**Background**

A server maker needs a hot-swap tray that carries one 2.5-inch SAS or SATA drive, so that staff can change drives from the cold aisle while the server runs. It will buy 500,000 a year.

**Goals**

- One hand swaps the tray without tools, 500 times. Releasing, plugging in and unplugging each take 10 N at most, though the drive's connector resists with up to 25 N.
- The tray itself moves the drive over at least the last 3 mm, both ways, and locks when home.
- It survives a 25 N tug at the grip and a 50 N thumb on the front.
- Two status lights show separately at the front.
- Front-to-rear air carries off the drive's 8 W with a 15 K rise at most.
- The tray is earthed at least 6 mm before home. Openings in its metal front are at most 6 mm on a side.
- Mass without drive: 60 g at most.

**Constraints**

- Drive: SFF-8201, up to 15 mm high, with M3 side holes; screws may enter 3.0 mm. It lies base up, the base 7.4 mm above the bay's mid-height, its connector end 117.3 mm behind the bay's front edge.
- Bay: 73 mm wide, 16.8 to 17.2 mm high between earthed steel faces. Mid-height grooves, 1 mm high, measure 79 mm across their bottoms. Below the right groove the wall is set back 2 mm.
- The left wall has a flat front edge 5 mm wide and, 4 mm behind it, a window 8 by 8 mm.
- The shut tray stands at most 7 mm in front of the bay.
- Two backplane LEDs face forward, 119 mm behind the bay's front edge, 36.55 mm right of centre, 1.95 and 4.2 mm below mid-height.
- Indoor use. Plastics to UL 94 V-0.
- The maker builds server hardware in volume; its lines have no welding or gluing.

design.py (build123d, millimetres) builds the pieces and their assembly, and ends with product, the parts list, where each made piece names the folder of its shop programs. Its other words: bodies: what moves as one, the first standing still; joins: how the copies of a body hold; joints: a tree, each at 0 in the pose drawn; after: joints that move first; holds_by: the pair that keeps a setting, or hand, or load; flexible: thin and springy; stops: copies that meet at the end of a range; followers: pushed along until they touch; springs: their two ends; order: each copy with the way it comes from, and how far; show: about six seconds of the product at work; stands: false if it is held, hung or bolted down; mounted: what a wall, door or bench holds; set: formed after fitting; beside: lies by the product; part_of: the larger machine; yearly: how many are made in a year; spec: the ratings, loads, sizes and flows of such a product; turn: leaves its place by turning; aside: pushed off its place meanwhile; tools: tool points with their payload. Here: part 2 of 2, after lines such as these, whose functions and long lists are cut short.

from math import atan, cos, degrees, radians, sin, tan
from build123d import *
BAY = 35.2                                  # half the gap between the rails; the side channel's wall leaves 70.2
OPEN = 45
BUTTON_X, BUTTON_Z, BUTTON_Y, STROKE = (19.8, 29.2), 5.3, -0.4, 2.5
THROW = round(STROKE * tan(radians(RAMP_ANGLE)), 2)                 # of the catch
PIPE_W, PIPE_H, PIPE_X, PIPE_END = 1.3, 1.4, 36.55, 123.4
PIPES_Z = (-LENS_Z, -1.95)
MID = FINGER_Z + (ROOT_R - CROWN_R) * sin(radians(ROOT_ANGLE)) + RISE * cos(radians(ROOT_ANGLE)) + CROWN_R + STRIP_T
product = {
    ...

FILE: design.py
    "order": [
        {"put": ["Frame-1"]},
        # each pipe goes in past the tabs and down the slanted gap behind the strap; their ends are lifted while the retainer slides on
        {"group": "lights", "steps": [{"put": ["Side channel-1"]},
                                      *[{"put": [pipe], "path": [[0, 0, -z - 0.1], [0, -2, 2], [4, 0, 10]]} for pipe, z in zip(("Lower pipe-1", "Upper pipe-1"), PIPES_Z)],
                                      {"put": ["Pipe retainer-1"], "from": [0, 1, 0], "travel": 15, "aside": {"Side channel-1": [0, 0, -0.7]}}]},
        {"put": ["@lights"], "turn": {"at": [BAY, 0, MID], "axis": [0, 0, 1], "angle": 3}, "from": [0, 1, 0], "travel": 130},
        {"put": ["Finger strip-1"], "from": [0, 1, 0], "travel": 15},
        {"group": "slider", "steps": [{"put": ["Catch-1"]}, {"put": ["Catch spring-1"], "from": [1, 0, 0], "travel": 10}]},
        {"group": "front", "steps": [{"put": ["Bezel-1"]}, {"put": ["Button-1"], "from": [0, 1, 0], "travel": 25},
                                     {"put": ["Catch spring-2"], "from": [0, 1, 0], "travel": 15}, {"put": ["@slider"], "from": [0, 1, 0], "travel": 20}]},
        {"put": ["@front"], "from": [0, -1, 0], "travel": 25},
        {"group": "handle", "steps": [{"put": ["Lever-1"]}, {"put": ["Lever insert-1"], "from": [0, -1, 0], "travel": 12},
                                      {"put": ["Lever spring-1"], "from": [0, 1, 0], "travel": 12}]},
        {"put": ["@handle"], "from": [0, -1, 0], "travel": 25, "aside": {"Catch-1": [THROW, 0, 0]}},
        {"put": ["Pivot pin-1"], "from": [0, 0, -1], "travel": 20},
        {"put": [f"Drive screw-{n}" for n in (1, 2, 3, 4)], "from": [0, 0, 1], "travel": 10},
    ],
    "show": [{"move": {"button": STROKE}, "seconds": 0.8}, {"move": {"lever": OPEN}, "seconds": 1}, {"move": {"button": 0}, "seconds": 0.6},
             {"move": {"lever": 6}, "seconds": 2}, {"move": {"lever": 0}, "seconds": 1.5}],
    "stands": False, "mounted": ["Frame-1"], "part_of": "rack server", "beside": [f"Drive screw-{n}" for n in (1, 2, 3, 4)],
    "spec": {"size": [PIPE_END - BUTTON_Y, None, 2 * MID], "grams": 50, "mates": [["Frame-1", "drive 2.5 bay"]],
             "swap": {"pull": [0, -1, 0], "grip": "Lever-1", "release": "button", "tools": False},
             "air": {"in": [0, -1, 0], "watts": 8, "rise": 15},
             "work": [{"drive": "button", "by": "finger", "out": "catch", "travel": THROW}],
             "loads": [{"joint": "lever", "newtons": 25}]},
}
